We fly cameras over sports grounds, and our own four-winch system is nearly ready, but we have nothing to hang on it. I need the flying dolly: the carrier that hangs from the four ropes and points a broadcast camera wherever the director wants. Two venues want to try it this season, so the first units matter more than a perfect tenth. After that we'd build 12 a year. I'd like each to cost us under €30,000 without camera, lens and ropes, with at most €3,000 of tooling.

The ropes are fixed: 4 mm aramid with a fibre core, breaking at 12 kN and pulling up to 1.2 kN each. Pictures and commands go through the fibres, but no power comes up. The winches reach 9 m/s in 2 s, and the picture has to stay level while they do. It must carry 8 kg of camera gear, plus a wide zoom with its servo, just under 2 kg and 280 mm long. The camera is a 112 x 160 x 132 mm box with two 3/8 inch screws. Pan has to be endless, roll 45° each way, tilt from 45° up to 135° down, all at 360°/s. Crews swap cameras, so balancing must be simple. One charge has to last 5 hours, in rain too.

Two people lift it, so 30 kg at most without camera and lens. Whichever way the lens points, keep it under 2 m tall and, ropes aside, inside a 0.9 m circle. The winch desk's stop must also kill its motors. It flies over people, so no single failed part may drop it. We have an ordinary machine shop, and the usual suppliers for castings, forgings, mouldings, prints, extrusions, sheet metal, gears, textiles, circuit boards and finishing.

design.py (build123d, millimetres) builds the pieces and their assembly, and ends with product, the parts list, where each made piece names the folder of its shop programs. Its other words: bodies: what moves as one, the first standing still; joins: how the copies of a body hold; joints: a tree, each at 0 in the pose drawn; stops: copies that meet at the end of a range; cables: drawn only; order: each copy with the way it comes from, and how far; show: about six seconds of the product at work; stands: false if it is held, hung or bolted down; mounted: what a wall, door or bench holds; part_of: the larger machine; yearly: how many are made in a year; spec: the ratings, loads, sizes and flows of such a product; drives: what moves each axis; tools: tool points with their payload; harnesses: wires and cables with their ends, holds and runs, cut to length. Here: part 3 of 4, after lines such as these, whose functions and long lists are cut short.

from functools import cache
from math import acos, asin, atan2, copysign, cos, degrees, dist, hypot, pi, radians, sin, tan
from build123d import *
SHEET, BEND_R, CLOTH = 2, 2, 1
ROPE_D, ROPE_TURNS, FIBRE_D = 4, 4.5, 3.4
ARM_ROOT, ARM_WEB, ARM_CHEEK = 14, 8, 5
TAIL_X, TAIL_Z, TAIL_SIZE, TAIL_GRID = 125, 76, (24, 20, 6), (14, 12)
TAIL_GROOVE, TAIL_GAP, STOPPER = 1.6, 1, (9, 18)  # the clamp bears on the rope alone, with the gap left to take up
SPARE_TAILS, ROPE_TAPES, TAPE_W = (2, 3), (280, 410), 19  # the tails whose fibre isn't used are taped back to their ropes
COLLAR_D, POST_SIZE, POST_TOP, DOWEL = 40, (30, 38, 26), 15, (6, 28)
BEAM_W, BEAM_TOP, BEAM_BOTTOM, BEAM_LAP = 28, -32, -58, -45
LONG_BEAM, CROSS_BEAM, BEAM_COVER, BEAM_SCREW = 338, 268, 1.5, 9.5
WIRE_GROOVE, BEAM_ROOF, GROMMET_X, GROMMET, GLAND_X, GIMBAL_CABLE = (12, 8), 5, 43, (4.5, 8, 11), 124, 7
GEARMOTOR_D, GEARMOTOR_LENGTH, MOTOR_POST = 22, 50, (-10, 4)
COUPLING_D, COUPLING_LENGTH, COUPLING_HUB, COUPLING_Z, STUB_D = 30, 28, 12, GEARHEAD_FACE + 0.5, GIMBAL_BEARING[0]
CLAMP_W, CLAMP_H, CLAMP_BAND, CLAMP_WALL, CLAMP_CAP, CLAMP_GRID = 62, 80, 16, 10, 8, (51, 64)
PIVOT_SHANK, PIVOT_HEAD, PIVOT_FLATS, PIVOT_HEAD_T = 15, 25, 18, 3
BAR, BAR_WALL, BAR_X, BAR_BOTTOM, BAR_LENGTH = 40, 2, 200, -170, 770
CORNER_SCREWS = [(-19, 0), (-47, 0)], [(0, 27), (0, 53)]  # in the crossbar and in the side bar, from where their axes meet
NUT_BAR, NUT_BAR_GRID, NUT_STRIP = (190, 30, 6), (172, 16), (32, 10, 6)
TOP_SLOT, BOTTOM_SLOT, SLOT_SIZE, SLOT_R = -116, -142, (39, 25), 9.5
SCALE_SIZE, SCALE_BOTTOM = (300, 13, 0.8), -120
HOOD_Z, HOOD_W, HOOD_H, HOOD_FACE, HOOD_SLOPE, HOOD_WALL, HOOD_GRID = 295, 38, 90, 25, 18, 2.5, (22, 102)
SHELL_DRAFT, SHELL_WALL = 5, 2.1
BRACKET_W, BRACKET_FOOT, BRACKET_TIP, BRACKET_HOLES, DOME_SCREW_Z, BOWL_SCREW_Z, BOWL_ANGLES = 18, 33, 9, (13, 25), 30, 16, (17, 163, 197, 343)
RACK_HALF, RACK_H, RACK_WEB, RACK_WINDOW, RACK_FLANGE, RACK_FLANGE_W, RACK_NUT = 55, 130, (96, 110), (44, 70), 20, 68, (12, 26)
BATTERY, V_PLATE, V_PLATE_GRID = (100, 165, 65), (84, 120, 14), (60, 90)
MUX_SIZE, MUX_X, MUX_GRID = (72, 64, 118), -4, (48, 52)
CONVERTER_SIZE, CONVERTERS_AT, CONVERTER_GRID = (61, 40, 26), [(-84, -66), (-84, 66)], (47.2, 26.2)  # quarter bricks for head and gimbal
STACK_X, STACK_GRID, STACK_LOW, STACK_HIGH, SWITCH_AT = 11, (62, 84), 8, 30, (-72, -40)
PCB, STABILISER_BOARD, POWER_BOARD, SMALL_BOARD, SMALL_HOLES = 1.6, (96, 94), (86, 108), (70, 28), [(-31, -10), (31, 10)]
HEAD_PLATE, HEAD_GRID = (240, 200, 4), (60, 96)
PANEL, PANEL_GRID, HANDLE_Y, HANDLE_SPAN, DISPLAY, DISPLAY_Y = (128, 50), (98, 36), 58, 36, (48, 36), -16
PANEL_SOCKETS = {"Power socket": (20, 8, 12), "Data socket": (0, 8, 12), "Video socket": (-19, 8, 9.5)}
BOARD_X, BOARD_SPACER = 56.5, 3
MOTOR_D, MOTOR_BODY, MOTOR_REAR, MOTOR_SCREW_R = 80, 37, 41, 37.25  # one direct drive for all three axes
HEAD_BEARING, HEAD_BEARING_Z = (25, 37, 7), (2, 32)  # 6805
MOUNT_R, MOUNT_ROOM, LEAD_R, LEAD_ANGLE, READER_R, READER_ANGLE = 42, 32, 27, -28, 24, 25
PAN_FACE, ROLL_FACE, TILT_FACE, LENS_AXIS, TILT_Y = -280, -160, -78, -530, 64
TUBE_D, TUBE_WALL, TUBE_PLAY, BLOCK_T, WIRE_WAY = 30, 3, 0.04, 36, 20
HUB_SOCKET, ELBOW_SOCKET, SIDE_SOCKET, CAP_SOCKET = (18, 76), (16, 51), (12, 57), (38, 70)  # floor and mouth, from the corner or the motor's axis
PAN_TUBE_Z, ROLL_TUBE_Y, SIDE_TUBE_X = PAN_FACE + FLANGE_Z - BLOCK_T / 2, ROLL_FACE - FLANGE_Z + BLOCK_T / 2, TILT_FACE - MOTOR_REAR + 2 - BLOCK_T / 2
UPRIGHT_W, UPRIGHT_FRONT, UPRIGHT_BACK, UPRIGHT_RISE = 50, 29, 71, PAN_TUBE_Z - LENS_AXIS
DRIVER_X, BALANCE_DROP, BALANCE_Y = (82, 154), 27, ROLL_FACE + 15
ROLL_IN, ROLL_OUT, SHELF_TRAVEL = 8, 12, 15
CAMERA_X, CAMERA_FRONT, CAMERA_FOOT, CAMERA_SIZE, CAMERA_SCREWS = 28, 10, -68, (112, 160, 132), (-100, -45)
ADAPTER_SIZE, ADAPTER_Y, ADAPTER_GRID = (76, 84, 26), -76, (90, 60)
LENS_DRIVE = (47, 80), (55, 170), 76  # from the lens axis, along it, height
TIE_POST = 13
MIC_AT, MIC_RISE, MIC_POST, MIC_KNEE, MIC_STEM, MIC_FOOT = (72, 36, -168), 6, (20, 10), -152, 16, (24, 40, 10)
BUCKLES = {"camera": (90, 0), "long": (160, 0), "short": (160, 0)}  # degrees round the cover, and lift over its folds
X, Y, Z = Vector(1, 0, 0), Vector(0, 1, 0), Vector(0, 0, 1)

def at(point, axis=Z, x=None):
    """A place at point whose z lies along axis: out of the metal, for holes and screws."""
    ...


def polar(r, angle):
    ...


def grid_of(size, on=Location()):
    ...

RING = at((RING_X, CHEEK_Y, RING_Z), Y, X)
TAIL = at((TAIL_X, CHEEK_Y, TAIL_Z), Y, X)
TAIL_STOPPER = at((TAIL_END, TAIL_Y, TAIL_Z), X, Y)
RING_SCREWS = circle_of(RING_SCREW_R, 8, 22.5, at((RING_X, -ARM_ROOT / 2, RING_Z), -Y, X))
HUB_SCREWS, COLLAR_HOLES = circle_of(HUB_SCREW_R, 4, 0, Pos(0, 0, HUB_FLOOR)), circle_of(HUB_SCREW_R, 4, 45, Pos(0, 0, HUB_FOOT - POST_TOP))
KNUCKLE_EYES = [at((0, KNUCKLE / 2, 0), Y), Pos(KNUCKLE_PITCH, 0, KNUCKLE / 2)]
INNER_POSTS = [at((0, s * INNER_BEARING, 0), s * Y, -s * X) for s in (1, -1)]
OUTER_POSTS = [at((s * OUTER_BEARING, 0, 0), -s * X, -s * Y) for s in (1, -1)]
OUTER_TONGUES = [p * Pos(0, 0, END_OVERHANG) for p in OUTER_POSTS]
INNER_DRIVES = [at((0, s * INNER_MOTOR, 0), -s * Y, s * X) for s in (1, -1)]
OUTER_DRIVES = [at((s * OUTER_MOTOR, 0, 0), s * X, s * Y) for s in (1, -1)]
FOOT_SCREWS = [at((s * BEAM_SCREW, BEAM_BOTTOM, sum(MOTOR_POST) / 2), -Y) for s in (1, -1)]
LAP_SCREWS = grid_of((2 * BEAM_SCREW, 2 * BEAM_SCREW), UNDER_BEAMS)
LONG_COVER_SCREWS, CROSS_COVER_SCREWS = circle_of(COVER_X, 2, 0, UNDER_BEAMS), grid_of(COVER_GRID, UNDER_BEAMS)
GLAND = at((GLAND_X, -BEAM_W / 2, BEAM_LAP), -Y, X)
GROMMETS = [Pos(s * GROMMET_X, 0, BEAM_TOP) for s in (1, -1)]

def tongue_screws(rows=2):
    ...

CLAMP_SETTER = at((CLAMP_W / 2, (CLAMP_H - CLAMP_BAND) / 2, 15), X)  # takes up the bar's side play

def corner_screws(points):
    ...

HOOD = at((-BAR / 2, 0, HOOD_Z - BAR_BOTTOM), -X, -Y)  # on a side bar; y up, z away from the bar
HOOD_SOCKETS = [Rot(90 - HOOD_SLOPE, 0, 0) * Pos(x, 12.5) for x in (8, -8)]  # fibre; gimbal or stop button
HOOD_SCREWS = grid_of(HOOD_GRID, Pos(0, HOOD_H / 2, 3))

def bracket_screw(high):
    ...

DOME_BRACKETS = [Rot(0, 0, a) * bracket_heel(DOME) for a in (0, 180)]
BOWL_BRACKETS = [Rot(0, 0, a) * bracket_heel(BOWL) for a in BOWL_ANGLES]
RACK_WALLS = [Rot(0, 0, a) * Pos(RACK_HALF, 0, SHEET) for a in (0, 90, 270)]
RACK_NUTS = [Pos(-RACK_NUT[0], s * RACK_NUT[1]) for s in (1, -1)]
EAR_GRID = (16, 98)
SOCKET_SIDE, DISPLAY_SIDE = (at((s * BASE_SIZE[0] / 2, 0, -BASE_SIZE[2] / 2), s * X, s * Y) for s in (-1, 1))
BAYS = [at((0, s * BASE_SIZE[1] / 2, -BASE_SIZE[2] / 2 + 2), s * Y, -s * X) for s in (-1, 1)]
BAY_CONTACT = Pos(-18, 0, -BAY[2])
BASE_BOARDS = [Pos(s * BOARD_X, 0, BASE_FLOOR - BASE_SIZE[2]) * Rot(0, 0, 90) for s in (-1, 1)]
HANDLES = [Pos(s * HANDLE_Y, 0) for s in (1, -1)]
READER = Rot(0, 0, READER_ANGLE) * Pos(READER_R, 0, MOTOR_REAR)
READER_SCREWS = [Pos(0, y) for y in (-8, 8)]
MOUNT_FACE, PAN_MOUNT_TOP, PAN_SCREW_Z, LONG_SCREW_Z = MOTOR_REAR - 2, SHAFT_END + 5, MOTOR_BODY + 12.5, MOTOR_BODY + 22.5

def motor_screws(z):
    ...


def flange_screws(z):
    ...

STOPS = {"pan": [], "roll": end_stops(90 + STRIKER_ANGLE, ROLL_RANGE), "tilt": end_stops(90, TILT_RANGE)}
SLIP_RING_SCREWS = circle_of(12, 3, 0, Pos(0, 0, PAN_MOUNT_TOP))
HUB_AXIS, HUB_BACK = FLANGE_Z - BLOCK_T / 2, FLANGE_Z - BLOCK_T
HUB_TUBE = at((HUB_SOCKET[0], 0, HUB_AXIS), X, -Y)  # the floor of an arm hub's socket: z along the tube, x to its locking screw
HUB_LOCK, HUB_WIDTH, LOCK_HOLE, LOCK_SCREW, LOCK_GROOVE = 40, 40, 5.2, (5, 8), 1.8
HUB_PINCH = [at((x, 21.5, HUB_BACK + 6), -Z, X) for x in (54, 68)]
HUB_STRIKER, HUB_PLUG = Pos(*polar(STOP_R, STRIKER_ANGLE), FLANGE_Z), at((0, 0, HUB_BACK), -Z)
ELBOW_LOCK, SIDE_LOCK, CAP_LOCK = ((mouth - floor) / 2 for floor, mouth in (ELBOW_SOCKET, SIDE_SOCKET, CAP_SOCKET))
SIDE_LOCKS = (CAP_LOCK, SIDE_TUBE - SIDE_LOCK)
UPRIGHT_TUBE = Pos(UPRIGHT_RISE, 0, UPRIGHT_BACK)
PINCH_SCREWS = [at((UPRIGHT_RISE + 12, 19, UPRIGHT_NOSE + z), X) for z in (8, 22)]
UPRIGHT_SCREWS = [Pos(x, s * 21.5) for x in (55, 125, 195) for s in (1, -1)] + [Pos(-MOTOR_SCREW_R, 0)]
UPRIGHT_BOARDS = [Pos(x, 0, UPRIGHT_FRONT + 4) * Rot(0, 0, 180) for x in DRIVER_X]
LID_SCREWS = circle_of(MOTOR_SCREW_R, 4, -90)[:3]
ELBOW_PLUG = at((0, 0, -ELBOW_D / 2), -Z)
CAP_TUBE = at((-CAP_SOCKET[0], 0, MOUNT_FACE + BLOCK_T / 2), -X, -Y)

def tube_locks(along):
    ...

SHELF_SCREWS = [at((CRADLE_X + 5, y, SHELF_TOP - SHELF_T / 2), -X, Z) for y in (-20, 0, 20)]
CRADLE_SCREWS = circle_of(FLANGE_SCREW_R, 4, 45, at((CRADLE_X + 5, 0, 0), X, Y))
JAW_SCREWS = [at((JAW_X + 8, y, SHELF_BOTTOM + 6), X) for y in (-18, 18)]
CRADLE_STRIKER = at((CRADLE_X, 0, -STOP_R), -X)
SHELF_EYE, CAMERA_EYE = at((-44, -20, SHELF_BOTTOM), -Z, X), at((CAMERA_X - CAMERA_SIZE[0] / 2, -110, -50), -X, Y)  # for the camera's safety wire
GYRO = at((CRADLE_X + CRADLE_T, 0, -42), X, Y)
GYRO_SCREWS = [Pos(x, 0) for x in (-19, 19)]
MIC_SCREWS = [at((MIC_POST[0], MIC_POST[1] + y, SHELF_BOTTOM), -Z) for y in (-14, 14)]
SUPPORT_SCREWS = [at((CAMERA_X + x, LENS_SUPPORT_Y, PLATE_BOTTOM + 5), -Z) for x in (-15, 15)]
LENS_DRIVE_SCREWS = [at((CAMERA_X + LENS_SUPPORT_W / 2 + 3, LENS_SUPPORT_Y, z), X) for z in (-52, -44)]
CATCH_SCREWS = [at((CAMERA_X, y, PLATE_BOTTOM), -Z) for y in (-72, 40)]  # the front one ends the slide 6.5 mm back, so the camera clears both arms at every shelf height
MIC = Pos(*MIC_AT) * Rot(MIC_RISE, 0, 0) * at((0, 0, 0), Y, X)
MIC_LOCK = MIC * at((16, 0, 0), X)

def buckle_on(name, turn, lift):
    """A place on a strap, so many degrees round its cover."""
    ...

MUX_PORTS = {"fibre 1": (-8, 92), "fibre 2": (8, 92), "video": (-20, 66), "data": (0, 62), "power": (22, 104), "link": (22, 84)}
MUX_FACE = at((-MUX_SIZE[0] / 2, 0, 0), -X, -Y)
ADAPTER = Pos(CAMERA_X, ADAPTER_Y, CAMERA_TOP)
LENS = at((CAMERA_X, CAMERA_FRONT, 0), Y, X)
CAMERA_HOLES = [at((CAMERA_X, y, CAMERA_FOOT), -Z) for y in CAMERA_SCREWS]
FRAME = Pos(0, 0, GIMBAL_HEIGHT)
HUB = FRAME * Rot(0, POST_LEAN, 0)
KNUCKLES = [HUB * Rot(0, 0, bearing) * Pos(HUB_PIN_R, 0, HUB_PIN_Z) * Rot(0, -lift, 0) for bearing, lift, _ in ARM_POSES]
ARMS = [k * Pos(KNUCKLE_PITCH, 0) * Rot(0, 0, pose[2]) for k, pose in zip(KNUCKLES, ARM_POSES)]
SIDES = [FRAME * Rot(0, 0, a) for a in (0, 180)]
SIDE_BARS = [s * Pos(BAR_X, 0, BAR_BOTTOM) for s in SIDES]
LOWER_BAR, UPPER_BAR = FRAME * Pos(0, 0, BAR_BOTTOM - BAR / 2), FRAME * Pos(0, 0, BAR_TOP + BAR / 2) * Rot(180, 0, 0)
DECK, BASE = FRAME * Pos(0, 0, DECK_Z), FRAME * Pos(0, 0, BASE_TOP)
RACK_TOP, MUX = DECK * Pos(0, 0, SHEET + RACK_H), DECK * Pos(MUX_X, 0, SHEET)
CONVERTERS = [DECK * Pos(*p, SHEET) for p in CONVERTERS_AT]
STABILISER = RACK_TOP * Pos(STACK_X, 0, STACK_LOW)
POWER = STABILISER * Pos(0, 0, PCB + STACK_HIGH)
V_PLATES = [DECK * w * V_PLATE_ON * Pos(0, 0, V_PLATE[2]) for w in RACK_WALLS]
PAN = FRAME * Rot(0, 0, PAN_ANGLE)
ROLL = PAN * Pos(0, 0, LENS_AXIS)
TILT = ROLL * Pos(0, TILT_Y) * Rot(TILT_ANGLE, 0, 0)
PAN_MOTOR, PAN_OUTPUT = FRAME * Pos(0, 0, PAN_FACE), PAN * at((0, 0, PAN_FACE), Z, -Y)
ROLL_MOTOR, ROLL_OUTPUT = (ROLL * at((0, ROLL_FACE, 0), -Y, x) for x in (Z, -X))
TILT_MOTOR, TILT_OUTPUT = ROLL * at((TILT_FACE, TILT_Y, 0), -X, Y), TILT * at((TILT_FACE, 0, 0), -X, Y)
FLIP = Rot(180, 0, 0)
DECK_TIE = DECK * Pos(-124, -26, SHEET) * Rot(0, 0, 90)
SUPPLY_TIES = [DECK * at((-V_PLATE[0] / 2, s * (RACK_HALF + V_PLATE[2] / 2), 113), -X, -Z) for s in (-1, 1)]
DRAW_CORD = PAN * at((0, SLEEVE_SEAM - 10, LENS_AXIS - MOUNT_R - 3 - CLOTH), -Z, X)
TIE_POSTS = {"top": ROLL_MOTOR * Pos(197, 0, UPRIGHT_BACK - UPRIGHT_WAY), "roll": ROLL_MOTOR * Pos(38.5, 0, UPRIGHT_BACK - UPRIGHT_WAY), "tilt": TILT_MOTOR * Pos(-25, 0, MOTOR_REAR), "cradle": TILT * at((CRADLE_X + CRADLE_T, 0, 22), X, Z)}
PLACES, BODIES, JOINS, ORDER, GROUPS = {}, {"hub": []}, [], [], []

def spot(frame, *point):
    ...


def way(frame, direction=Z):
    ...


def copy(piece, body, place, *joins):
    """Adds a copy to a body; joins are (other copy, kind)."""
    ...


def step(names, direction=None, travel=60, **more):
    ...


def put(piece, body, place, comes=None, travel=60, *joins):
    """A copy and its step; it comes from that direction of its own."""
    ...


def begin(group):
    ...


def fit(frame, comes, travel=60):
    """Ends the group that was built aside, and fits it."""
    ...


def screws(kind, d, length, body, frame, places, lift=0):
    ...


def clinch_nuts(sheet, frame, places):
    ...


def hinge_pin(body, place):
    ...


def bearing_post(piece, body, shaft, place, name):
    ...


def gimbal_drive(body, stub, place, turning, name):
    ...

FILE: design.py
def build_gimbal():
    """Each drive comes off by a coupling screw and its two foot screws, and slides back from its key."""
    post = put("Centre post", "hub", HUB)
    shaft = put("Cross shaft", "hub", HUB * at((0, 0, 0), -Y, X), Z, 120)
    put("Dowel", "hub", HUB * at((-DOWEL[1] / 2, 0, 0), X), Z, 35, (post, "press"), (shaft, "press"))
    for k, p in enumerate(INNER_POSTS, 1):
        bearing_post("Bearing post", "hub", shaft, FRAME * p, f"inner bearing {k}")
        fit(FRAME * p, Z, 70)
    begin("cross")
    put("Cross beam", "cross", FRAME)
    beam = put("Long beam", "cross", FRAME, Z, 30)
    for p in GROMMETS:
        put("Grommet", "cross", FRAME * p, Z, 10, (beam, "snap"))
    screws("Button", 4, 25, "cross", FRAME, LAP_SCREWS)
    put("Gland", "cross", FRAME * GLAND, Z, 15)
    fit(FRAME, -Z, 25)
    screws("Button", 4, 12, "cross", FRAME, [p * s for p in INNER_POSTS for s in tongue_screws()])
    for k, (side, p, drive) in enumerate(zip(SIDES, OUTER_POSTS, OUTER_DRIVES), 1):
        bearing_post("End post", "frame", f"Pivot pin-{k}", FRAME * p, f"outer bearing {k}")
        begin(f"clamp {k}")
        clamp = put("Clamp body", "frame", side * at((BAR_X - BAR / 2, 0, 0), X, Y))
        put("Pivot pin", "frame", side * at((BAR_X - BAR / 2 - PIVOT_HEAD_T, 0, 0), -X, -Y), -Z, 100, (clamp, "press"))
        fit(side, X, 50)  # on the bench, with a sleeve through the post's bore behind the inner ring
        fit(FRAME, Z, 70)
        screws("Button", 4, 12, "cross", FRAME * OUTER_TONGUES[k - 1], tongue_screws(1))
        gimbal_drive("frame", f"Pivot pin-{k}", FRAME * drive, FRAME * drive, f"outer drive {k}")
        fit(FRAME * drive, -Z, COUPLING_HUB + 1)
        screws("Cap", 4, 35, "cross", FRAME * drive, FOOT_SCREWS)
    for k, drive in enumerate(INNER_DRIVES, 1):
        gimbal_drive("hub", shaft, FRAME * drive, HUB * drive, f"inner drive {k}")
        fit(FRAME * drive, -Z, 75)
        screws("Cap", 4, 35, "cross", FRAME * drive, FOOT_SCREWS)
    put("Beam cover", "cross", FRAME * Pos(0, 0, BEAM_BOTTOM - BEAM_COVER), -Z, 10)
    screws("Button", 3, 6, "cross", FRAME, LONG_COVER_SCREWS + CROSS_COVER_SCREWS, BEAM_COVER)
    put("Red collar", "hub", HUB * Pos(0, 0, POST_TOP), Z, 10)
    put("Rope hub", "hub", HUB * Rot(0, 0, 45), Z, 10)
    screws("Cap", 5, 40, "hub", HUB * Rot(0, 0, 45), HUB_SCREWS)


def build_rope_arms():
    for k, knuckle in enumerate(KNUCKLES, 1):
        body = f"knuckle {k}"
        begin(body)
        eyes = put("Knuckle", body, knuckle)
        for eye in KNUCKLE_EYES:
            put("Hinge bush", body, knuckle * eye, Z, 15, (eyes, "press"))
        fit(knuckle, X, 30)
        hinge_pin("hub", knuckle * Rot(-90, 0, 0))
    for k, place in enumerate(ARMS, 1):
        body = f"arm {k}"
        begin(body)
        put("Rope arm", body, place)
        put("Rope ring", body, place * RING, Z, 15)
        screws("Button", 3, 12, body, place, RING_SCREWS)
        rope = copy("Rope", body, place)
        step([rope], in_place="wound")
        put("Tail clamp", body, place * TAIL * Pos(0, 0, TAIL_GAP), Z, 30)
        screws("Cap", 4, 20, body, place * TAIL, grid_of(TAIL_GRID), TAIL_GAP + TAIL_SIZE[2])
        for p in grid_of(TAIL_GRID, place * TAIL * FLIP * Pos(0, 0, ARM_CHEEK)):
            put("Tail nut", body, p, Z, 12)
        put("Tail stopper", body, place * TAIL_STOPPER, Z, 25, (rope, "glue"))
        fit(place, X, 20)
        hinge_pin(body, place)


def socket(piece, d, place, wall):
    put(piece, "frame", place, Z, 25)
    put("Socket nut" if d == 12 else "Video socket nut", "frame", place * FLIP * Pos(0, 0, wall) * Rot(0, 0, 30), Z, 14)


def build_frame():
    for k, (side, place) in enumerate(zip(SIDES, SIDE_BARS), 1):
        begin(f"side bar {k}")
        bar = put("Side bar", "frame", place, None, 0, (f"Clamp body-{k}", "clamp"))
        for s in (1, -1):
            strip = place * HOOD * Pos(0, (HOOD_H + s * HOOD_GRID[1]) / 2, -BAR_WALL - NUT_STRIP[2])
            put("Nut strip", "frame", strip, s * Y, 480, (bar, "glue"))
        put("Balance scale", "frame", side * at((BAR_X + BAR / 2, 0, SCALE_BOTTOM), X, Z), Z, 5, (bar, "glue"))
        fit(side, X, 50)
        cap = side * at((BAR_X + BAR / 2, 0, 0), X, Y)
        put("Clamp cap", "frame", cap, Z, 10, (bar, "clamp"))
        screws("Cap", 4, 16, "frame", cap, grid_of(CLAMP_GRID), CLAMP_CAP / 2)
        screws("Set", 4, 10, "frame", cap * Pos(0, 0, -BAR), [CLAMP_SETTER], 10 - (CLAMP_W - BAR) / 2)
    for piece, place in (("Lower crossbar", LOWER_BAR), ("Upper crossbar", UPPER_BAR)):
        corners = [place * Rot(0, 0, a) * Pos(BAR_X, 0) for a in (0, 180)]
        begin(piece.lower())
        bar = put(piece, "frame", place)
        put("Nut bar", "frame", place * Pos(0, 0, BAR_WALL - BAR / 2), X, 320, (bar, "glue"))
        if place is UPPER_BAR:
            clinch_nuts(bar, DECK, [b * Pos(-x, 0, -BAR_WALL) * FLIP for b in DOME_BRACKETS for x in BRACKET_HOLES])
        for corner in corners:
            put("Corner piece", "frame", corner, X, 80)
            screws("Countersunk", 4, 8, "frame", corner, corner_screws(CORNER_SCREWS[0]))
        fit(place, -Z, 50)
        for corner in corners:
            screws("Countersunk", 4, 8, "frame", corner, corner_screws(CORNER_SCREWS[1]))
    put("Edge guard", "frame", LOWER_BAR * Pos(BOTTOM_SLOT, 0, -BAR / 2 - BAR_WALL), -Z, 10, ("Lower crossbar-1", "glue"))
    put("Head plate", "frame", BASE, -Z, 10)
    screws("Button", 5, 12, "frame", BASE * FLIP, grid_of(NUT_BAR_GRID))

def build_top_housing():
    top, under = DECK * Pos(0, 0, SHEET), DECK * FLIP
    feet = [Pos(-x, 0, SHEET) for x in BRACKET_HOLES]
    begin("deck")
    deck = put("Deck", "frame", DECK)
    for k, b in enumerate(BOWL_BRACKETS, 1):
        begin(f"bowl bracket {k}")
        clinch_nuts(put("Bowl bracket", "frame", under * b), under * b, feet + [bracket_screw(BOWL_SCREW_Z) * FLIP * Pos(0, 0, SHEET)])
        fit(under, Z, 10)
        screws("Button", 4, 8, "frame", under * b * FLIP, feet)
    for k, (w, plate) in enumerate(zip(RACK_WALLS, V_PLATES), 1):
        begin(f"rack wall {k}")
        clinch_nuts(put("Rack wall", "frame", DECK * w), DECK * w, [end * n for end in (Pos(0, 0, SHEET), Pos(0, 0, RACK_H - SHEET) * FLIP) for n in RACK_NUTS])
        put("Battery plate", "frame", plate, Z, 10)
        screws("Button", 3, 8, "frame", plate * FLIP, grid_of(V_PLATE_GRID), V_PLATE[2] + SHEET)
        fit(DECK, Z, 140)
        screws("Button", 4, 8, "frame", DECK * w * FLIP, RACK_NUTS, SHEET)
    put("Multiplexer", "frame", MUX, Z, 140)
    screws("Button", 4, 8, "frame", MUX * FLIP, grid_of(MUX_GRID), SHEET)
    for converter in CONVERTERS:
        put("Converter", "frame", converter, Z, 30)
        screws("Button", 3, 8, "frame", converter * FLIP, grid_of(CONVERTER_GRID), SHEET)
    put("Tie post", "frame", DECK_TIE, Z, 20, (deck, "glue"))
    for place, plate in zip(SUPPLY_TIES, ("Battery plate-3", "Battery plate-2")):
        put("Tie post", "frame", place, Z, 20, (plate, "glue"))
    fit(DECK, Z, 40)
    screws("Button", 5, 12, "frame", top, grid_of(NUT_BAR_GRID))
    put("Edge guard", "frame", DECK * Pos(TOP_SLOT, 0, -BAR_WALL), Z, 10, (deck, "glue"))
    for k, b in enumerate(DOME_BRACKETS, 1):
        begin(f"dome bracket {k}")
        clinch_nuts(put("Dome bracket", "frame", top * b), top * b, [bracket_screw(DOME_SCREW_Z) * FLIP * Pos(0, 0, SHEET)])
        fit(DECK, Z, 10)
        screws("Button", 4, 8, "frame", top * b, feet)
    begin("rack top")
    plate = put("Rack top", "frame", RACK_TOP)
    for p in grid_of(STACK_GRID, RACK_TOP * Pos(STACK_X, 0)):
        put("Standoff", "frame", p, -Z, 12, (plate, "press"))
    put("Main switch", "frame", RACK_TOP * Pos(*SWITCH_AT, SHEET), Z, 25, (plate, "snap"))
    fit(DECK, Z, 25)
    screws("Button", 4, 8, "frame", RACK_TOP, [w * n for w in RACK_WALLS for n in RACK_NUTS])
    put("Stabiliser board", "frame", STABILISER, Z, 10)
    for p in grid_of(STACK_GRID, STABILISER * Pos(0, 0, PCB)):
        put("Pillar", "frame", p, Z, 12)
    put("Power board", "frame", POWER, Z, 10)
    screws("Button", 3, 8, "frame", POWER, grid_of(STACK_GRID), PCB)


def fit_hoods():
    for k, (place, second) in enumerate(zip(SIDE_BARS, ("Gimbal socket", "Stop button")), 1):
        begin(f"hood {k}")
        put("Socket hood", "frame", place * HOOD)
        for piece, p in zip(("Fibre coupler", second), HOOD_SOCKETS):
            socket(piece, 12, place * HOOD * p, HOOD_WALL)
        fit(place * HOOD, Z, 15)
        screws("Button", 3, 10, "frame", place * HOOD, HOOD_SCREWS)


def close_top_housing():
    top, under = DECK * Pos(0, 0, SHEET), DECK * FLIP
    put("Bowl", "frame", under, Z, 50)
    for b in BOWL_BRACKETS:
        put("Bowl screw", "frame", under * b * bracket_screw(BOWL_SCREW_Z) * Pos(0, 0, SHELL_WALL + 0.4), Z, 33)
    for k, plate in enumerate(V_PLATES, 1):
        put("Battery", "frame", plate, Y, 130, (f"Battery plate-{k}", "snap"))
    begin("dome")
    dome = put("Dome", "frame", top)
    for turn in (0, 180):
        put("Dome seat", "frame", top * Rot(0, 0, turn), -Z, 10, (dome, "glue"))
    fit(top, Z, 240)
    for b in DOME_BRACKETS:
        put("Thumb screw", "frame", top * b * bracket_screw(DOME_SCREW_Z) * Pos(0, 0, SHELL_WALL + 0.3), Z, 15)


def direct_drive(name, fixed, moving, case, output):
    """Built aside; the caller fits it."""
    begin(name + " drive")
    housing = put("Motor housing", fixed, case)
    screws("Cap", 4, 6, fixed, case, STOPS[name])
    shaft = housing.replace("housing", "shaft")
    front, rear = (Pos(0, 0, z) for z in HEAD_BEARING_Z)
    step([copy("Head bearing outer", fixed, case * front, (housing, "press")), copy("Head bearing inner", moving, output * front, (shaft, "press"))], way(case), 45)
    put("Stator", fixed, case, Z, 40, (housing, "glue"))
    put("Motor shaft", moving, output, -Z, 55)
    begin(name + " rotor")
    sleeve = put("Rotor sleeve", moving, output, None, 0, (shaft, "glue"))
    put("Rotor", moving, output, Z, 30, (sleeve, "glue"))
    fit(case, Z, 45)
    step([copy("Head bearing outer", fixed, case * rear), copy("Head bearing inner", moving, output * rear, (shaft, "press"))], way(case), 20)
    put("Wave washer", fixed, case * rear * Pos(0, 0, HEAD_BEARING[2]), Z, 12)
    put("Motor end plate", fixed, case, Z, 20)
    nut = put("Shaft nut", moving, output, Z, 12)
    put("Encoder ring", moving, output, Z, 10, (nut, "glue"))
    put("Encoder head", fixed, case * READER, Z, 10)
    screws("Cap", 2.5, 6, fixed, case * READER, READER_SCREWS, 2)


def small_board(piece, body, floor):
    holes = [Pos(*h) for h in SMALL_HOLES]
    for h in holes:
        put("Board spacer", body, floor * h, Z, 60)
    put(piece, body, floor * Pos(0, 0, BOARD_SPACER), Z, 60)
    screws("Button", 3, 8, body, floor, holes, BOARD_SPACER + PCB)


def build_head_base():
    begin("head base")
    put("Head base", "frame", BASE)
    begin("pan unit")
    put("Pan mount", "frame", PAN_MOTOR)
    direct_drive("pan", "frame", "pan arm", PAN_MOTOR, PAN_OUTPUT)
    put("Drive bush", "pan arm", PAN_OUTPUT * Pos(0, 0, PAN_MOUNT_TOP - 42), -Z, 35, ("Motor shaft-1", "press"))
    put("Snap ring", "frame", PAN_MOTOR, -Z, 25, ("Motor housing-1", "snap"))  # lands on the base's floor if the drive's four screws should let go
    fit(PAN_MOTOR, -Z, 15)
    screws("Cap", 3, 20, "frame", PAN_MOTOR, motor_screws(PAN_SCREW_Z))
    ring = PAN_MOTOR * Pos(0, 0, PAN_MOUNT_TOP)
    step([copy("Slip ring", "frame", ring), copy("Slip ring rotor", "pan arm", ring, ("Drive bush-1", "press"))], way(ring), 50)
    screws("Cap", 2.5, 5, "frame", PAN_MOTOR, SLIP_RING_SCREWS, 2)
    fit(BASE, Z, 80)
    screws("Cap", 4, 16, "frame", PAN_MOTOR, grid_of(EAR_GRID), MOUNT_FACE + 7)
    for piece, b in zip(("Head board", "Axis driver"), BASE_BOARDS):
        small_board(piece, "frame", BASE * b)
    for bay in BAYS:
        put("Bay contact", "frame", BASE * bay * BAY_CONTACT, Z, 35)
        screws("Button", 3, 6, "frame", BASE * bay * BAY_CONTACT, [Pos(x, 0, 2) for x in (-15, 15)])
    begin("socket panel")
    panel = BASE * SOCKET_SIDE
    put("Socket panel", "frame", panel)
    for piece, (x, y, d) in PANEL_SOCKETS.items():
        socket(piece, d, panel * Pos(x, y, SHEET), SHEET)
    for h in HANDLES:
        put("Handle", "frame", panel * h * Pos(0, 0, SHEET), Z, 10)
    screws("Button", 3, 8, "frame", panel * FLIP, grid_of((2 * HANDLE_Y, HANDLE_SPAN)))
    fit(panel, Z, 20)
    put("Display", "frame", BASE * DISPLAY_SIDE * Pos(DISPLAY_Y, 0), Z, 10)
    put("Display panel", "frame", BASE * DISPLAY_SIDE, Z, 10)
    for side in (SOCKET_SIDE, DISPLAY_SIDE):
        screws("Button", 3, 8, "frame", BASE * side, grid_of(PANEL_GRID), SHEET)
    fit(BASE, -Z, 20)
    for p in grid_of(HEAD_GRID, BASE * Pos(0, 0, HEAD_PLATE[2])):
        put("Washer", "frame", p, Z, 10)
        screws("Cap", 8, 20, "frame", p, [Pos(0, 0, 1.6)])


def lock_tube(body, place, along, depth=TUBE_WALL):
    """Set screws that stand as pins so deep in a tube's wall, held by thread locker."""
    screws("Set", *LOCK_SCREW, body, place, tube_locks(along), LOCK_SCREW[1] - depth)


def arm_hub(body, output, tube, drawn_out=0):
    begin(body + " hub")
    hub = put("Arm hub", body, output)
    if output is ROLL_OUTPUT:
        screws("Cap", 5, 8, body, output, [HUB_STRIKER])
    fit(output, -Z, 10)
    screws("Cap", 4, 35, body, output, flange_screws(HUB_BACK + 6))
    tube = put(tube, body, output * HUB_TUBE * Pos(0, 0, drawn_out), Z, 65, (hub, "clamp"))
    lock_tube(body, output * HUB_TUBE, [HUB_LOCK], LOCK_GROOVE - 0.2 if drawn_out else TUBE_WALL)
    screws("Cap", 5, 25, body, output, HUB_PINCH)
    return tube


def build_pan_arm():
    body = "pan arm"
    tube = arm_hub(body, PAN_OUTPUT, "Pan tube")
    put("Balance collar", body, PAN * at((0, BALANCE_Y, PAN_TUBE_Z), Y, Z), -Z, 100, (tube, "glue"))
    stud = PAN * at((0, BALANCE_Y, PAN_TUBE_Z - BALANCE_DROP), Y, X)
    begin("upright")
    upright = put("Upright", body, ROLL_MOTOR, None, 0, (tube, "clamp"))
    for post in ("top", "roll"):
        put("Tie post", body, TIE_POSTS[post], Z, 30, (upright, "glue"))
    put("Balance stud", body, stud * Pos(0, 0, 32), Z, 15)
    put("Balance nut", body, stud * FLIP, -Z, 40)
    direct_drive("roll", body, "roll arm", ROLL_MOTOR, ROLL_OUTPUT)
    fit(ROLL_MOTOR, -Z, 25)
    screws("Cap", 3, 30, body, ROLL_MOTOR, motor_screws(LONG_SCREW_Z))
    for b in UPRIGHT_BOARDS:
        small_board("Axis driver", body, ROLL_MOTOR * b)
    fit(PAN, -Y, 110)
    put("Balance nut", body, stud * Pos(0, 0, 10), Z, 25)
    screws("Cap", 5, 25, body, ROLL_MOTOR, PINCH_SCREWS)
    put("Tube cap", body, ROLL_MOTOR * UPRIGHT_TUBE, Z, 10, (tube, "glue"))


def build_roll_arm():
    body, place = "roll arm", ROLL * at((SIDE_TUBE_X, ROLL_TUBE_Y, 0), X, Z)
    tube = arm_hub(body, ROLL_OUTPUT, "Roll tube", ROLL_IN)
    elbow = put("Elbow", body, place, -Z, 40, (tube, "glue"))
    lock_tube(body, place, [ELBOW_SOCKET[0] + ELBOW_LOCK])
    tube = put("Side tube", body, TILT_MOTOR * CAP_TUBE, -Z, 50, (elbow, "glue"))
    begin("tilt unit")
    put("Tilt cap", body, TILT_MOTOR, None, 0, (tube, "glue"))
    direct_drive("tilt", body, "cradle", TILT_MOTOR, TILT_OUTPUT)
    put("Tie post", body, TIE_POSTS["tilt"], Z, 20, ("Motor end plate-3", "glue"))
    fit(TILT_MOTOR, -Z, 15)
    screws("Cap", 3, 30, body, TILT_MOTOR, motor_screws(LONG_SCREW_Z))
    fit(ROLL, Y, 40)
    lock_tube(body, TILT_MOTOR * CAP_TUBE, SIDE_LOCKS)


def build_cradle():
    body = "cradle"
    begin(body)
    side = put("Cradle side", body, TILT)
    put("Tie post", body, TIE_POSTS["cradle"], Z, 20, (side, "glue"))
    put("Cradle shelf", body, TILT, X, 10)
    screws("Cap", 5, 16, body, TILT, SHELF_SCREWS)
    screws("Cap", 5, 8, body, TILT, [CRADLE_STRIKER])
    put("Eye screw", body, TILT * SHELF_EYE, Z, 15)
    put("Gyro", body, TILT * GYRO, Z, 130)
    screws("Button", 3, 8, body, TILT * GYRO, GYRO_SCREWS, 2)
    fit(TILT, X, 10)
    screws("Cap", 4, 10, body, TILT, CRADLE_SCREWS)
    begin("camera")
    put("Camera plate", body, TILT)
    screws("Cap", 4, 8, body, TILT, CATCH_SCREWS)
    put("Lens support", body, TILT, Z, 10)
    screws("Cap", 4, 12, body, TILT, SUPPORT_SCREWS)
    begin("camera and lens")
    camera = put("Camera", body, TILT)
    put("Lens", body, TILT * LENS, Z, 10, (camera, "clamp"))
    fit(TILT, Z, 40)
    for h in CAMERA_HOLES:
        put("Camera screw", body, TILT * h * Pos(0, 0, 5), Z, 20)
    put("Lens drive", body, TILT, X, 10)
    screws("Button", 3, 8, body, TILT, LENS_DRIVE_SCREWS)
    put("Camera adapter", body, TILT * ADAPTER, Z, 10)
    for p in grid_of(ADAPTER_GRID, TILT * ADAPTER * Pos(0, 0, 2)):
        put("Adapter screw", body, p, Z, 30)
    fit(TILT, X, 110)
    put("Camera eye", body, TILT * CAMERA_EYE, Z, 15)
    put("Dovetail jaw", body, TILT, X, 40)
    screws("Cap", 5, 20, body, TILT, JAW_SCREWS)
    mount = put("Microphone mount", body, TILT, -Z, 10)
    put("Insert", body, TILT * MIC_LOCK, Z, 10, (mount, "press"))
    screws("Button", 3, 16, body, TILT, MIC_SCREWS, MIC_FOOT[2])
    put("Microphone", body, TILT * MIC, Z, 75)
    screws("Set", 3, 6, body, TILT, [MIC_LOCK])


def close_head():
    back, lid = ROLL_MOTOR * Pos(0, 0, UPRIGHT_BACK), TILT_MOTOR * Pos(0, 0, MOUNT_FACE + BLOCK_T)
    put("Upright cover", "pan arm", back, Z, 10)
    screws("Button", 3, 8, "pan arm", back, UPRIGHT_SCREWS, SHEET)
    put("Tilt lid", "roll arm", lid, Z, 10)
    screws("Button", 3, 10, "roll arm", lid, LID_SCREWS, 3)
    for body, place, host in (("pan arm", PAN_OUTPUT * HUB_PLUG, "Arm hub-1"), ("roll arm", ROLL_OUTPUT * HUB_PLUG, "Arm hub-2"), ("roll arm", PLACES["Elbow"][0] * ELBOW_PLUG, "Elbow-1")):
        put("Access plug", body, place, Z, 8, (host, "press"))
    for name, halves, body, frame in (("Upright sleeve", "left right", "pan arm", PAN), ("Arm sleeve", "left right", "pan arm", PAN), ("Roll sleeve", "top bottom", "roll arm", ROLL), ("Camera cover", "left right", "cradle", TILT)):
        first, second = (f"{name} {half}" for half in halves.split())
        left = copy(first, body, frame)
        step([left], in_place="tied")
        step([copy(second, body, frame, (left, "sew"))], in_place="tied")
    JOINS.extend([f"Arm sleeve {side}-1", f"Upright sleeve {side}-1", "sew"] for side in ("left", "right"))
    half = put("Base cover half", "frame", SIDES[0], Y, 120)
    put("Base cover half", "frame", SIDES[1], Y, 120, (half, "sew"))
    for piece, body, frame, cover in (("Long strap", "frame", FRAME, half), ("Short strap", "frame", FRAME, half), ("Camera strap", "cradle", TILT, left)):
        band, name = copy(piece, body, frame, (cover, "sew")), piece.split()[0].lower()
        step([band], in_place="tied")
        put("Buckle", body, frame * buckle_on(name, *BUCKLES[name]), Z, 10, (band, "sew"))
    step([copy("Cord lock", "pan arm", DRAW_CORD * Pos(0, 0, 18))], in_place="threaded")


def tape_tails():
    for k in SPARE_TAILS:
        for x in ROPE_TAPES:
            step([copy("Rope tape", f"arm {k}", ARMS[k - 1] * at((x, 0, ROPE_D / 2), X, Z))], in_place="wound")


def copies(piece, shape):
    return [place * shape for place in PLACES[piece]]


for stage in (build_gimbal, build_rope_arms, build_frame, build_top_housing, fit_hoods, build_head_base, build_pan_arm, build_roll_arm, build_cradle, close_top_housing, close_head, tape_tails):
    stage()


# ---------------------------------------------------------------- Wiring
DRIVE_VOLTS = 24
BUS_NETS, ENCODER_NETS = ["VCAM", "VM", "CANH", "GND", "GND", "CANL"], ["+3V3", "GND", "CS", "SCK", "MISO", "MOSI"]
DRIVE_PINS, CAMERA_PINS = (2, 3, 5, 6), (1, 3, 4, 6)  # of the bus
MUX_NETS = ["COIL", "GND", "ARMED", "VMUX"]
GIMBAL_NETS = ["M1+", "M2+", "M3+", "M4+", "INNER_A", "OUTER_A", "INNER_ANGLE", "+3V3", "M1-", "M2-", "M3-", "M4-", "GND", "INNER_B", "OUTER_B", "OUTER_ANGLE"]
GIMBAL_COLOURS = "white brown green yellow grey pink blue red black violet grey-pink red-blue white-green brown-green white-yellow yellow-brown".split()
# Amps without end, with every drive at its rating: at 24 V, and from the batteries at their 11 V cut-off
AXIS_AMPS, CAMERA_AMPS, GIMBAL_AMPS, MUX_AMPS = 1.1, 2, 5.2, 1.1
HEAD_AMPS, BOOST = 3 * AXIS_AMPS + CAMERA_AMPS, 2.4
BATTERY_AMPS = BOOST * (HEAD_AMPS + GIMBAL_AMPS) + MUX_AMPS
# Sets of wires, pin by pin: net, size and colour, amps
BUS = list(zip(BUS_NETS, ["AWG22 PTFE orange", "AWG20 PTFE red", "AWG28 PTFE yellow", "AWG22 PTFE brown", "AWG20 PTFE black", "AWG28 PTFE green"], [CAMERA_AMPS, 2 * AXIS_AMPS, 0.05] * 2))
GYRO_WIRES = [(BUS_NETS[pin - 1], f"AWG26 PTFE {colour}", 0.03) for pin, colour in zip(CAMERA_PINS, ("red", "yellow", "black", "green"))]
PHASES = [(net, f"AWG22 silicone {colour}", 3.1) for net, colour in zip("UVW", ("brown", "white", "blue"))]
ENCODER_WIRES = [(net, f"AWG30 PTFE {colour}", 0.03) for net, colour in zip(ENCODER_NETS, ("red", "black", "white", "yellow", "green", "blue"))]
LINK = [(net, f"AWG26 PTFE {colour}", 0.05) for net, colour in (("A", "white"), ("B", "blue"), ("GND", "black"))]
DISPLAY_WIRES = [(net, f"AWG28 PTFE {colour}", 0.03) for net, colour in (("+3V3", "red"), ("GND", "black"), ("SCL", "yellow"), ("SDA", "green"))]
LENS_WIRES = [(net, f"AWG26 PTFE {colour}", 0.35) for net, colour in (("+12V", "red"), ("GND", "black"), ("LENS_TX", "yellow"), ("LENS_RX", "green"))]


def pair(net, size, amps):
    return [("GND", f"{size} silicone black", amps), (net, f"{size} silicone red", amps)]


def wires(kinds, a, b, a_pins=None, b_pins=None):
    pins = range(1, len(kinds) + 1)
    return [[net, f"{a}.{i}", f"{b}.{j}", size, amps] for (net, size, amps), i, j in zip(kinds, a_pins or pins, b_pins or pins)]


def cable(kind, d, a, b, **more):
    return {"kind": kind, "d": d, "from": a, "to": b, **more}


def screened(kind, d, kinds, a, b, a_pins=None, b_pins=None):
    """A set of wires as the cores of one screened cable."""
    pins = range(1, len(kinds) + 1)
    return cable(kind, d, a, b, cores=[[net, str(i), str(j), size.split()[-1], amps] for (net, size, amps), i, j in zip(kinds, a_pins or pins, b_pins or pins)])


def header(board, ref, **more):
    return {"board": board, "ref": ref, **more}


def terminal(on, by, frame, point, out, row=X, **more):
    return {"on": on, "by": by, "at": spot(frame, *point), "out": way(frame, out), "row": way(frame, row), **more}


def hold(frame, point, along, **more):
    return {"at": spot(frame, *point), "along": way(frame, along), **more}


def via(frame, *points):
    return [spot(frame, *p) for p in points]


def run(a, length, points, b, **more):
    return {"via": [a, length, *points, b], **more}


def lead(name, after, a, length, points, b, kinds=(), cables=(), **more):
    """A harness of one run."""
    return {"name": name, "after": after, "ends": {"a": a, "b": b}, "runs": [run("a", length, points, "b", **more)], "wires": wires(kinds, "a", "b"), "cables": list(cables)}


def mux_port(port, by):
    return terminal("Multiplexer-1", by, MUX * MUX_FACE, (*MUX_PORTS[port], -2), Z)


def converter_terminal(k, x):
    return terminal(f"Converter-{k}", "ferrule", CONVERTERS[k - 1], (x, 0, CONVERTER_SIZE[2]), Z, Y, pitch=7.5)


def panel_socket(piece, by, z, **more):
    return terminal(f"{piece}-1", by, BASE * SOCKET_SIDE, (*PANEL_SOCKETS[piece][:2], SHEET + z), Z * copysign(1, z), **more)


def hood_socket(copy_name, side, socket_number, by, z, **more):
    return terminal(copy_name, by, SIDE_BARS[side] * HOOD * HOOD_SOCKETS[socket_number], (0, 0, z), Z * copysign(1, z), **more)


def drive_ends(k, case):
    """The stator's pins and the encoder's pads."""
    return terminal(f"Stator-{k}", "solder", case, (*polar(LEAD_R, LEAD_ANGLE), MOTOR_REAR + 1), Z, Y, pitch=2.2), terminal(f"Encoder head-{k}", "solder", case * READER, (0, 0, 7), Z, Y, pitch=1.27)


def top_wiring():
    power, stabiliser = "Power board-1", "Stabiliser board-1"
    plug = lambda ref: header(power, ref, keyed="coloured sleeve")
    routes = [(-26, [(62, -30, 190), (56, -20, 222)]), (-26, [(24, 62, 190), (36, 46, 222)]), (26, [(24, -62, 190), (36, -46, 222)])]
    switch = terminal("Main switch-1", "spade 4.8", RACK_TOP, (*SWITCH_AT, SHEET - 11), -Z, pitch=7)
    return [
        *[lead(f"Battery lead {k}", power, terminal(f"Battery plate-{k}", "lead", plate, (x, V_PLATE[1] / 2, -7), Y), 150, via(DECK, *points), plug(f"J{k}"), pair(f"BAT{k}", "AWG12", BATTERY_AMPS / 2))  # two carry on while one is changed
          for k, (plate, (x, points)) in enumerate(zip(V_PLATES, routes), 1)],
        lead("Switch lead", power, plug("J4"), 215, via(DECK, (-16, -47, 202), (-60, -44, 180), (-94, -42, 140), (-94, -40, 104), (-82, -40, 92)), switch, [(net, "AWG20 silicone red", MUX_AMPS) for net in ("PILOT", "VMUX")]),
        *[{
            "name": f"{name} converter supply", "after": power, "wires": wires(pair(f"{name.upper()}_IN", "AWG12", BOOST * amps), "a", "b"),
            "ends": {"a": plug(f"J{k + 4}"), "b": converter_terminal(k, 20)},
            "holds": {"rack": hold(SUPPLY_TIES[k - 1], (0, 0, TIE_POST + 6), X, tie=f"Tie post-{k + 1}")},
            "runs": [run("a", 160, via(DECK, (-42, 38 * side, 222), (-60, 62 * side, 185)), "rack"), run("rack", 85, [], "b")],
        } for k, name, side, amps in ((1, "Head", -1, HEAD_AMPS), (2, "Gimbal", 1, GIMBAL_AMPS))],
        lead("Stabiliser supply", power, converter_terminal(2, -20), 215, via(DECK, (-98, 58, 100), (-72, 42, 176), (-52, 37, 188)), header(stabiliser, "J1"), pair("VGIMBAL>VM", "AWG16", GIMBAL_AMPS)),
        lead("Multiplexer supply", power, header(power, "J7"), 160, via(DECK, (-20, -38, 200), (-44, -34, 180), (-66, -16, 150), (-66, -20, 118)), mux_port("power", "Micro-Fit 2x2"),
             [(net, f"AWG22 silicone {colour}", MUX_AMPS) for net, colour in zip(MUX_NETS, ("white", "black", "yellow", "red"))]),
        lead("Stabiliser link", power, header(stabiliser, "J2"), 120, via(DECK, (-48, -22, 162), (-58, -22, 145), (-60, -28, 110), (-54, -24, 88)), mux_port("link", "JST GH 3"), LINK, cover="twisted"),
    ]


def frame_wiring():
    """Inside the bars: three leads down the left to the head, a fibre to each hood, the stop lead to the left one and the gimbal's cable to the right."""
    after, late = "Power board-1", {"after": "@head base"}

    def down(y):
        return via(DECK, (-124, y / 3, 0), (-150, y / 4, -22), (-185, y / 4, -32), (-206, y / 2, -80)) + via(FRAME, (-210, y / 2, 340), (-205, y / 3, -130), (-184, y / 4, -180), (-148, y / 3, -209), (-130, y * 0.8, -230))

    fibre = [cable("fibre", 2, "a", "b")]
    return [
        {
            "name": "Head supply", "after": after, "wires": wires(pair("VHEAD", "AWG16", HEAD_AMPS), "a", "b"),
            "ends": {"a": converter_terminal(1, -20), "b": panel_socket("Power socket", "push-pull 2", 2, amps=20, mm2=1.5, **late)},
            "holds": {"deck": hold(DECK_TIE, (0, 0, TIE_POST + 3), X, tie="Tie post-1")},
            "runs": [run("a", 95, via(DECK, (-112, -70, 52), (-128, -62, 46), (-127, -46, 22)), "deck"), run("deck", 1025, down(-20), "b")],
        },
        lead("Head link", after, mux_port("data", "JST GH 3"), 1110, via(DECK, (-80, 0, 52)) + down(0), panel_socket("Data socket", "push-pull 3", 2, **late),
             cables=[screened("3x0.14 yellow screened twisted cable", 3.6, LINK, "a", "b")]),
        lead("Head video", after, mux_port("video", "BNC"), 1085, via(DECK, (-100, 12, 48)) + down(19), panel_socket("Video socket", "BNC", 10, **late), cables=[cable("coax", 2.8, "a", "b")]),
        lead("Left fibre", after, mux_port("fibre 1", "LC"), 475, via(DECK, (-112, 6, 70), (-128, 0, 0), (-160, 0, -26), (-194, 2, -60)) + via(FRAME, (-194, 4, 490), (-192, 6, 420)), hood_socket("Fibre coupler-2", 1, 0, "LC", -12), cables=fibre),
        lead("Right fibre", after, mux_port("fibre 2", "LC"), 740, via(DECK, (-124, -6, 55), (-112, -5, 0), (-70, -8, -28), (150, -6, -22), (196, -6, -60)) + via(FRAME, (198, -8, 420)), hood_socket("Fibre coupler-1", 0, 0, "LC", -12), cables=fibre),
        lead("Stop lead", after, header(after, "J8", keyed="coloured sleeve"), 670, via(DECK, (-24, -52, 204), (-84, -30, 170), (-112, -16, 80), (-120, -3, 0), (-156, 6, -14), (-190, -6, -56)) + via(FRAME, (-192, -6, 490), (-192, -8, 400)),
             hood_socket("Stop button-1", 1, 1, "solder", -14, pitch=4), [(net, "AWG24 PTFE yellow", 0.1) for net in ("ARMED", "VMUX")], cover="twisted"),
        lead("Gimbal feed", after, header("Stabiliser board-1", "J3"), 920, via(DECK, (-66, 16, 196), (-112, 22, 140), (-128, 16, 55), (-110, 4, 0), (-70, 6, -28), (150, 4, -22), (198, 5, -60)) + via(FRAME, (198, 8, 400)),
             hood_socket("Gimbal socket-1", 0, 1, "solder", -12, pitch=0.6), cables=[gimbal_cable("a", "b")]),
    ]


def gimbal_cable(a, b):
    cores = [[net, str(pin), str(pin), colour, 1.6 if net[0] == "M" else 0.03] for pin, (net, colour) in enumerate(zip(GIMBAL_NETS, GIMBAL_COLOURS), 1)]
    return cable("16x0.2 screened robot cable", GIMBAL_CABLE, a, b, cores=cores)  # the sensor cores lie inside the screen, the motor cores round it


def gimbal_wiring():
    """A slack loop from the right hood to the gland. The four motors' potted leads are threaded into the beams' hollows, and plugged to its cores there before the cover goes on."""
    groove, riser, level = BEAM_BOTTOM + WIRE_GROOVE[1] / 2, CROSS_BEAM / 2 + 3, BEAM_LAP - 1
    ends, cores, leads = {}, [], []
    for k, (drive, axis, bridge, side) in enumerate(zip(OUTER_DRIVES + INNER_DRIVES, ("OUTER", "OUTER", "INNER", "INNER"), (3, 4, 1, 2), (1, -1, 1, -1)), 1):
        nets = [f"M{bridge}+", f"M{bridge}-"] + ["GND", "+3V3", axis + "_A", axis + "_B", axis + "_ANGLE"] * (side > 0)
        kinds = [(net, f"AWG24 PTFE {GIMBAL_COLOURS[GIMBAL_NETS.index(net)]}", 1.6 if net[0] == "M" else 0.02) for net in nets]
        if axis == "OUTER":
            place, length, points, more = at((side * 59, 0, level), -side * X, Y), 55, [(side * GROMMET_X, 0, z) for z in (-30, -40)], {}
        else:
            place, length, points, more = at((0, side * 80, level), side * Y, X), 128, [(0, side * 162, -22), (0, side * riser, -22), (0, side * riser, groove), (0, side * 110, groove)], {"cover": "sleeve", "dressed": True}
        plug = lambda out, mates: {"by": f"JST PH {len(nets)}", "body": "cross", "at": spot(FRAME * place), "out": way(place, out), "row": way(place, X), "mates": mates, "fitted_in_place": True}
        ends[f"m{k}"] = plug(-Z, f"Gimbal motor lead {k}.b")
        cores += wires(kinds, "strip", f"m{k}", [GIMBAL_NETS.index(net) + 1 for net in nets])
        leads.append(lead(f"Gimbal motor lead {k}", "@inner drive 2", terminal(f"Gearmotor-{k}", "lead", FRAME * drive, (0, -5, 6 - GEARMOTOR_LENGTH), -Y), length, via(FRAME, *points), plug(Z, f"Gimbal loop.m{k}"), kinds, **more))
    return leads + [{
        "name": "Gimbal loop", "after": "@inner drive 2",
        "ends": {"plug": hood_socket("Gimbal socket-1", 0, 1, "push-pull 16", 2, after="@hood 1"), "strip": terminal("Gland-1", "strip", FRAME * GLAND, (0, 0, -8), -Z, along=way(FRAME, Y)), **ends},
        "holds": {"bar": hold(FRAME, (BAR_X - 10, -(BAR + GIMBAL_CABLE) / 2 - 0.2, 150), -Z, tie="Side bar-1", after="@hood 1"), "gland": hold(FRAME * GLAND, (0, 0, 14), -Z, by="Gland-1"),
                  "right": hold(FRAME, (88, 0, groove), -X), "centre": hold(FRAME, (8, 0, groove), -X)},
        "runs": [run("plug", 140, via(FRAME, (164, -12, 215)), "bar"), run("bar", 310, via(FRAME, (186, -50, 85), (165, -108, 20), (135, -88, -40)), "gland"), run("gland", 22, [], "strip"),
                 run("strip", 45, via(FRAME, (116, 3, -51), (100, 0, groove)), "right"), run("right", 29, [], "m1"), run("right", 85, via(FRAME, (30, 0, groove)), "centre"),
                 run("centre", 95, via(FRAME, (-68, 0, groove)), "m2"), *[run("centre", 85, via(FRAME, (0, s * 12, groove), (0, s * 52, groove)), motor) for s, motor in ((1, "m3"), (-1, "m4"))]],
        "cables": [gimbal_cable("plug", "strip")], "wires": cores,
    }]


BESIDE_BAR = (BAR + FIBRE_D) / 2 + 0.2
TAIL_ENDS = [FRAME * at((-BAR_X, BESIDE_BAR, 330), (-0.6, 0, -0.8), Y), FRAME * at((BAR_X + BESIDE_BAR, 0, 215), Y, X)]  # where two ropes' tails are taped to the side bars
FIBRE_START = -25  # rope and fibre run on unbroken: a cord up to here, a harness from here


def rope_fibre(name, side, length, *points):
    """The fibre core that comes out of a rope's tail, with its plug."""
    tape = TAIL_ENDS[1 - side]
    return {
        "name": name, "cables": [cable("grey fibre", FIBRE_D, "rope", "plug")],
        "ends": {"rope": {"by": "open", "body": "frame", "at": spot(tape, 0, 0, FIBRE_START), "out": way(tape)}, "plug": hood_socket(f"Fibre coupler-{side + 1}", side, 0, "LC", 2)},
        "holds": {"bar": hold(tape, (0, 0, 0), Z, by="tape", on=f"Side bar-{side + 1}")},
        "runs": [run("rope", -FIBRE_START, [], "bar"), run("bar", length, via(FRAME, *points), "plug")],
    }


def rope_fibres():
    return [rope_fibre("Left rope fibre", 1, 270, (-232, 30, 265), (-205, 40, 200), (-158, 24, 215)), rope_fibre("Right rope fibre", 0, 200, (212, 40, 205), (170, 52, 198), (152, 22, 225))]

def base_wiring():
    after, board, driver = "Display panel-1", "Head board-1", "Axis driver-1"
    stator, encoder = drive_ends(1, PAN_MOTOR)
    ring = lambda angle, **more: terminal("Slip ring-1", "lead", PAN_MOTOR * Rot(0, 0, angle), (8, 0, PAN_MOUNT_TOP + 6), X, Y, **more)
    pan_bus = lead("Pan bus", after, header(board, "J3"), 180, via(BASE, (-46, 14, -12), (-25, 26, -8), (10, 26, -8), (45, 0, -6), (60, -18, -12)), header(driver, "J1"), cover="twisted")
    pan_bus["wires"] = wires([BUS[pin - 1] for pin in DRIVE_PINS], "a", "b", None, DRIVE_PINS)
    return [
        lead("Base supply", after, panel_socket("Power socket", "solder", -10, pitch=4), 24, via(BASE, (-54, -20, -20)), header(board, "J1"), pair("VHEAD", "AWG18", HEAD_AMPS)),
        lead("Base link", after, panel_socket("Data socket", "solder", -10, pitch=2.5), 45, via(BASE, (-58, 6, -24), (-56, 17, -28)), header(board, "J2"), LINK, cover="twisted"),
        lead("Base video", after, panel_socket("Video socket", "solder", -8), 70, via(BASE, (-50, 19, -12), (-28, 16, -7)), ring(145), cables=[cable("coax", 1.4, "a", "b")]),
        lead("Slip ring feed", after, header(board, "J4"), 65, via(BASE, (-45, -3, -12)), ring(180, pitch=1.4), BUS),
        pan_bus,
        lead("Display lead", after, header(board, "J5"), 190, via(BASE, (-46, 27, -12), (-20, 33, -8), (20, 33, -8), (50, 10, -10), (54, -12, -20)),
             terminal("Display-1", "JST GH 4", BASE * DISPLAY_SIDE, (DISPLAY_Y, 7, -4), -Z), DISPLAY_WIRES),
        lead("Pan motor lead", after, stator, 85, via(BASE, (30, -9, -8), (58, 18, -12)), header(driver, "J3", fitted_in_place=True), PHASES),
        lead("Pan encoder lead", after, encoder, 75, via(BASE, (28, 10, -9), (48, 8, -11), (62, 7, -26)), header(driver, "J4"), ENCODER_WIRES),
    ]


def arm_wiring():
    """The slip ring's leads end in plugs in the upright; from there a loom runs along the roll and tilt axes to the camera. Each corner is threaded through its access hole."""
    (stator_2, encoder_2), (stator_3, encoder_3) = drive_ends(2, ROLL_MOTOR), drive_ends(3, TILT_MOTOR)
    adapter = lambda by, y: terminal("Camera adapter-1", by, TILT * ADAPTER, (-ADAPTER_SIZE[0] / 2, y, 14), -X, Y, fitted_in_place=True)
    inline = lambda out, **more: {"by": "MMCX", "body": "pan arm", "at": spot(ROLL_MOTOR, 152, -11, 60), "out": way(ROLL_MOTOR, out), **more}
    ties = {name: hold(place, (0, 0, TIE_POST + 3), X if name in ("tilt", "cradle") else -X, tie=f"Tie post-{k}") for k, (name, place) in enumerate(TIE_POSTS.items(), 4)}
    roll, tilt, after = "Axis driver-2", "Axis driver-3", "Microphone-1"
    ring_leads = {
        "name": "Slip ring leads", "after": after,
        "ends": {"ring": terminal("Slip ring rotor-1", "lead", PAN_OUTPUT, (0, 0, PAN_MOUNT_TOP - 42), -Z, pitch=1.2), "in": header(tilt, "J1", keyed="label"), "joint": inline(X, mates="Head arm.joint")},
        "holds": {"top": ties.pop("top")},
        "runs": [run("ring", 267, via(PAN, (0, 0, -290), (0, -16, PAN_TUBE_Z), (0, ROLL_FACE - 40, PAN_TUBE_Z), (0, ROLL_FACE - 56, PAN_TUBE_Z - 15)), "top", cover="sleeve"),
                 run("top", 33, via(ROLL_MOTOR, (182, 4, 65)), "in"), run("top", 35, [], "joint")],
        "wires": wires(BUS, "ring", "in"), "cables": [cable("coax", 1.4, "ring", "joint")],
    }
    trunk = {
        "name": "Head arm", "after": after,
        "ends": {"joint": inline(-X, mates="Slip ring leads.joint"), "on": header(roll, "J2", keyed="label", after=roll), "phases": header(tilt, "J3", fitted_in_place=True), "sense": header(tilt, "J4", after=tilt),
                 "stator": stator_3, "encoder": encoder_3, "power": adapter("Micro-Fit 2x2", 30), "video": adapter("SMA", 14)},
        # The camera's and the encoder's wires are plugged in with their drivers and threaded on with the rest.
        "holds": ties | {"pocket": hold(ROLL_MOTOR, (105, -10, 62), -X)},
        "runs": [run("joint", 35, [], "pocket"), run("phases", 42, via(ROLL_MOTOR, (122, 0, 65)), "pocket"), run("sense", 60, via(ROLL_MOTOR, (136, -1, 66)), "pocket"),
                 run("pocket", 75, via(ROLL_MOTOR, (65, -8, 62)), "roll"), run("on", 65, via(ROLL_MOTOR, (78, 2, 66)), "roll"),
                 run("roll", 430, via(ROLL_MOTOR, (8, 0, 59), (0, 0, 44), (0, 0, -10)) + via(ROLL, (-16, ROLL_TUBE_Y, 0), (SIDE_TUBE_X + 16, ROLL_TUBE_Y, 0), (SIDE_TUBE_X, ROLL_TUBE_Y + 16, 0), (SIDE_TUBE_X, 20, 0)), "tilt"),
                 run("tilt", 75, via(TILT_MOTOR, (0, -14, 64), (20, -14, 58)), "stator"), run("tilt", 65, via(TILT_MOTOR, (0, 12, 64), (18, 11, 62)), "encoder"),
                 run("tilt", 178, via(TILT_MOTOR, (-5, 0, 55), (0, 0, 40), (0, 0, -16), (0, 6, -30)), "cradle"),
                 run("cradle", 100, via(TILT, (-44, -18, 58), (-36, -42, 76)), "power"), run("cradle", 110, via(TILT, (-48, -24, 56), (-44, -56, 76)), "video")],
        "wires": wires(pair("VCAM", "AWG22", CAMERA_AMPS), "on", "power", (4, 1), (3, 1)) + wires(PHASES, "phases", "stator"),
        "cables": [cable("coax", 1.4, "joint", "video"), screened("2x0.08 screened twisted robot cable", 2.2, BUS[2::3], "on", "power", (3, 6), (2, 4)),
                   screened("6x0.05 screened robot cable", 2.8, ENCODER_WIRES, "sense", "encoder")],
    }
    return [
        ring_leads,
        trunk,
        lead("Driver bus", tilt, header(tilt, "J2", keyed="label"), 80, via(ROLL_MOTOR, (150, 13, 65), (115, 13, 65)), header(roll, "J1", keyed="label"), BUS, cover="twisted"),
        lead("Roll motor lead", roll, stator_2, 70, via(ROLL_MOTOR, (28, -11, 62), (48, 4, 67)), header(roll, "J3", fitted_in_place=True), PHASES),
        lead("Roll encoder lead", roll, encoder_2, 75, via(ROLL_MOTOR, (30, 12, 60), (55, 15, 60), (70, 12, 56)), header(roll, "J4"), ENCODER_WIRES),
        lead("Gyro lead", after, adapter("JST GH 4", -5), 175, via(TILT, (-40, -78, 66), (-50, -62, 0), (-54, -46, -38)), terminal("Gyro-1", "Micro-Fit 2x2", TILT * GYRO, (-15, 0, 8), -X, Y), GYRO_WIRES, cover="twisted"),
        lead("Lens lead", after, terminal("Lens drive-1", "lead", TILT, (CAMERA_X + 63, LENS_DRIVE[1][0], 22), -Y), 140, via(TILT, (CAMERA_X + 63, 20, 36), (CAMERA_X + 44, 10, 74)),
             terminal("Camera adapter-1", "JST PH 4", TILT * ADAPTER, (22, ADAPTER_SIZE[1] / 2, 14), Y), LENS_WIRES, cover="sleeve"),
        {
            "name": "Microphone lead", "after": after,
            "ends": {"a": terminal("Microphone-1", "lead", TILT * MIC, (0, 0, -55), -Z), "b": adapter("JST PH 3", -24)},
            "holds": {"post": hold(TILT, (MIC_POST[0], MIC_POST[1] - MIC_STEM / 2 - 1.4, -124), Z, tie="Microphone mount-1")},
            "runs": [run("a", 115, via(TILT, (64, -36, -168), (44, -26, -158), (23, -7, -146)), "post"), run("post", 290, via(TILT, (12, -24, -103), (-38, -62, -74), (-44, -85, 0), (-42, -98, 62)), "b")],
            "cables": [cable("2x0.08 screened cable", 2.4, "a", "b", cores=[["MIC+", "2", "2", "red", 0.01], ["MIC-", "3", "3", "blue", 0.01]])],
        },
    ]


HARNESSES = top_wiring() + frame_wiring() + gimbal_wiring() + rope_fibres() + base_wiring() + arm_wiring()

# ---------------------------------------------------------------- Materials, bought units, joints and ropes
ALLOY, STRONG_ALLOY, SHEET_ALLOY, TUBE_ALLOY, STAINLESS = "aluminium 6061-T6", "aluminium 7075-T6", "aluminium 5052-H32", "aluminium 6061-T6", "stainless steel 303"
SHAFT_STEEL, TOUGH_STEEL = "stainless steel 420", "alloy steel 42CrMo4"
BLACK, DARK, CLOTH_GREY = "#23252c anodised aluminium", "black plastic", "#3a3e4c fabric"
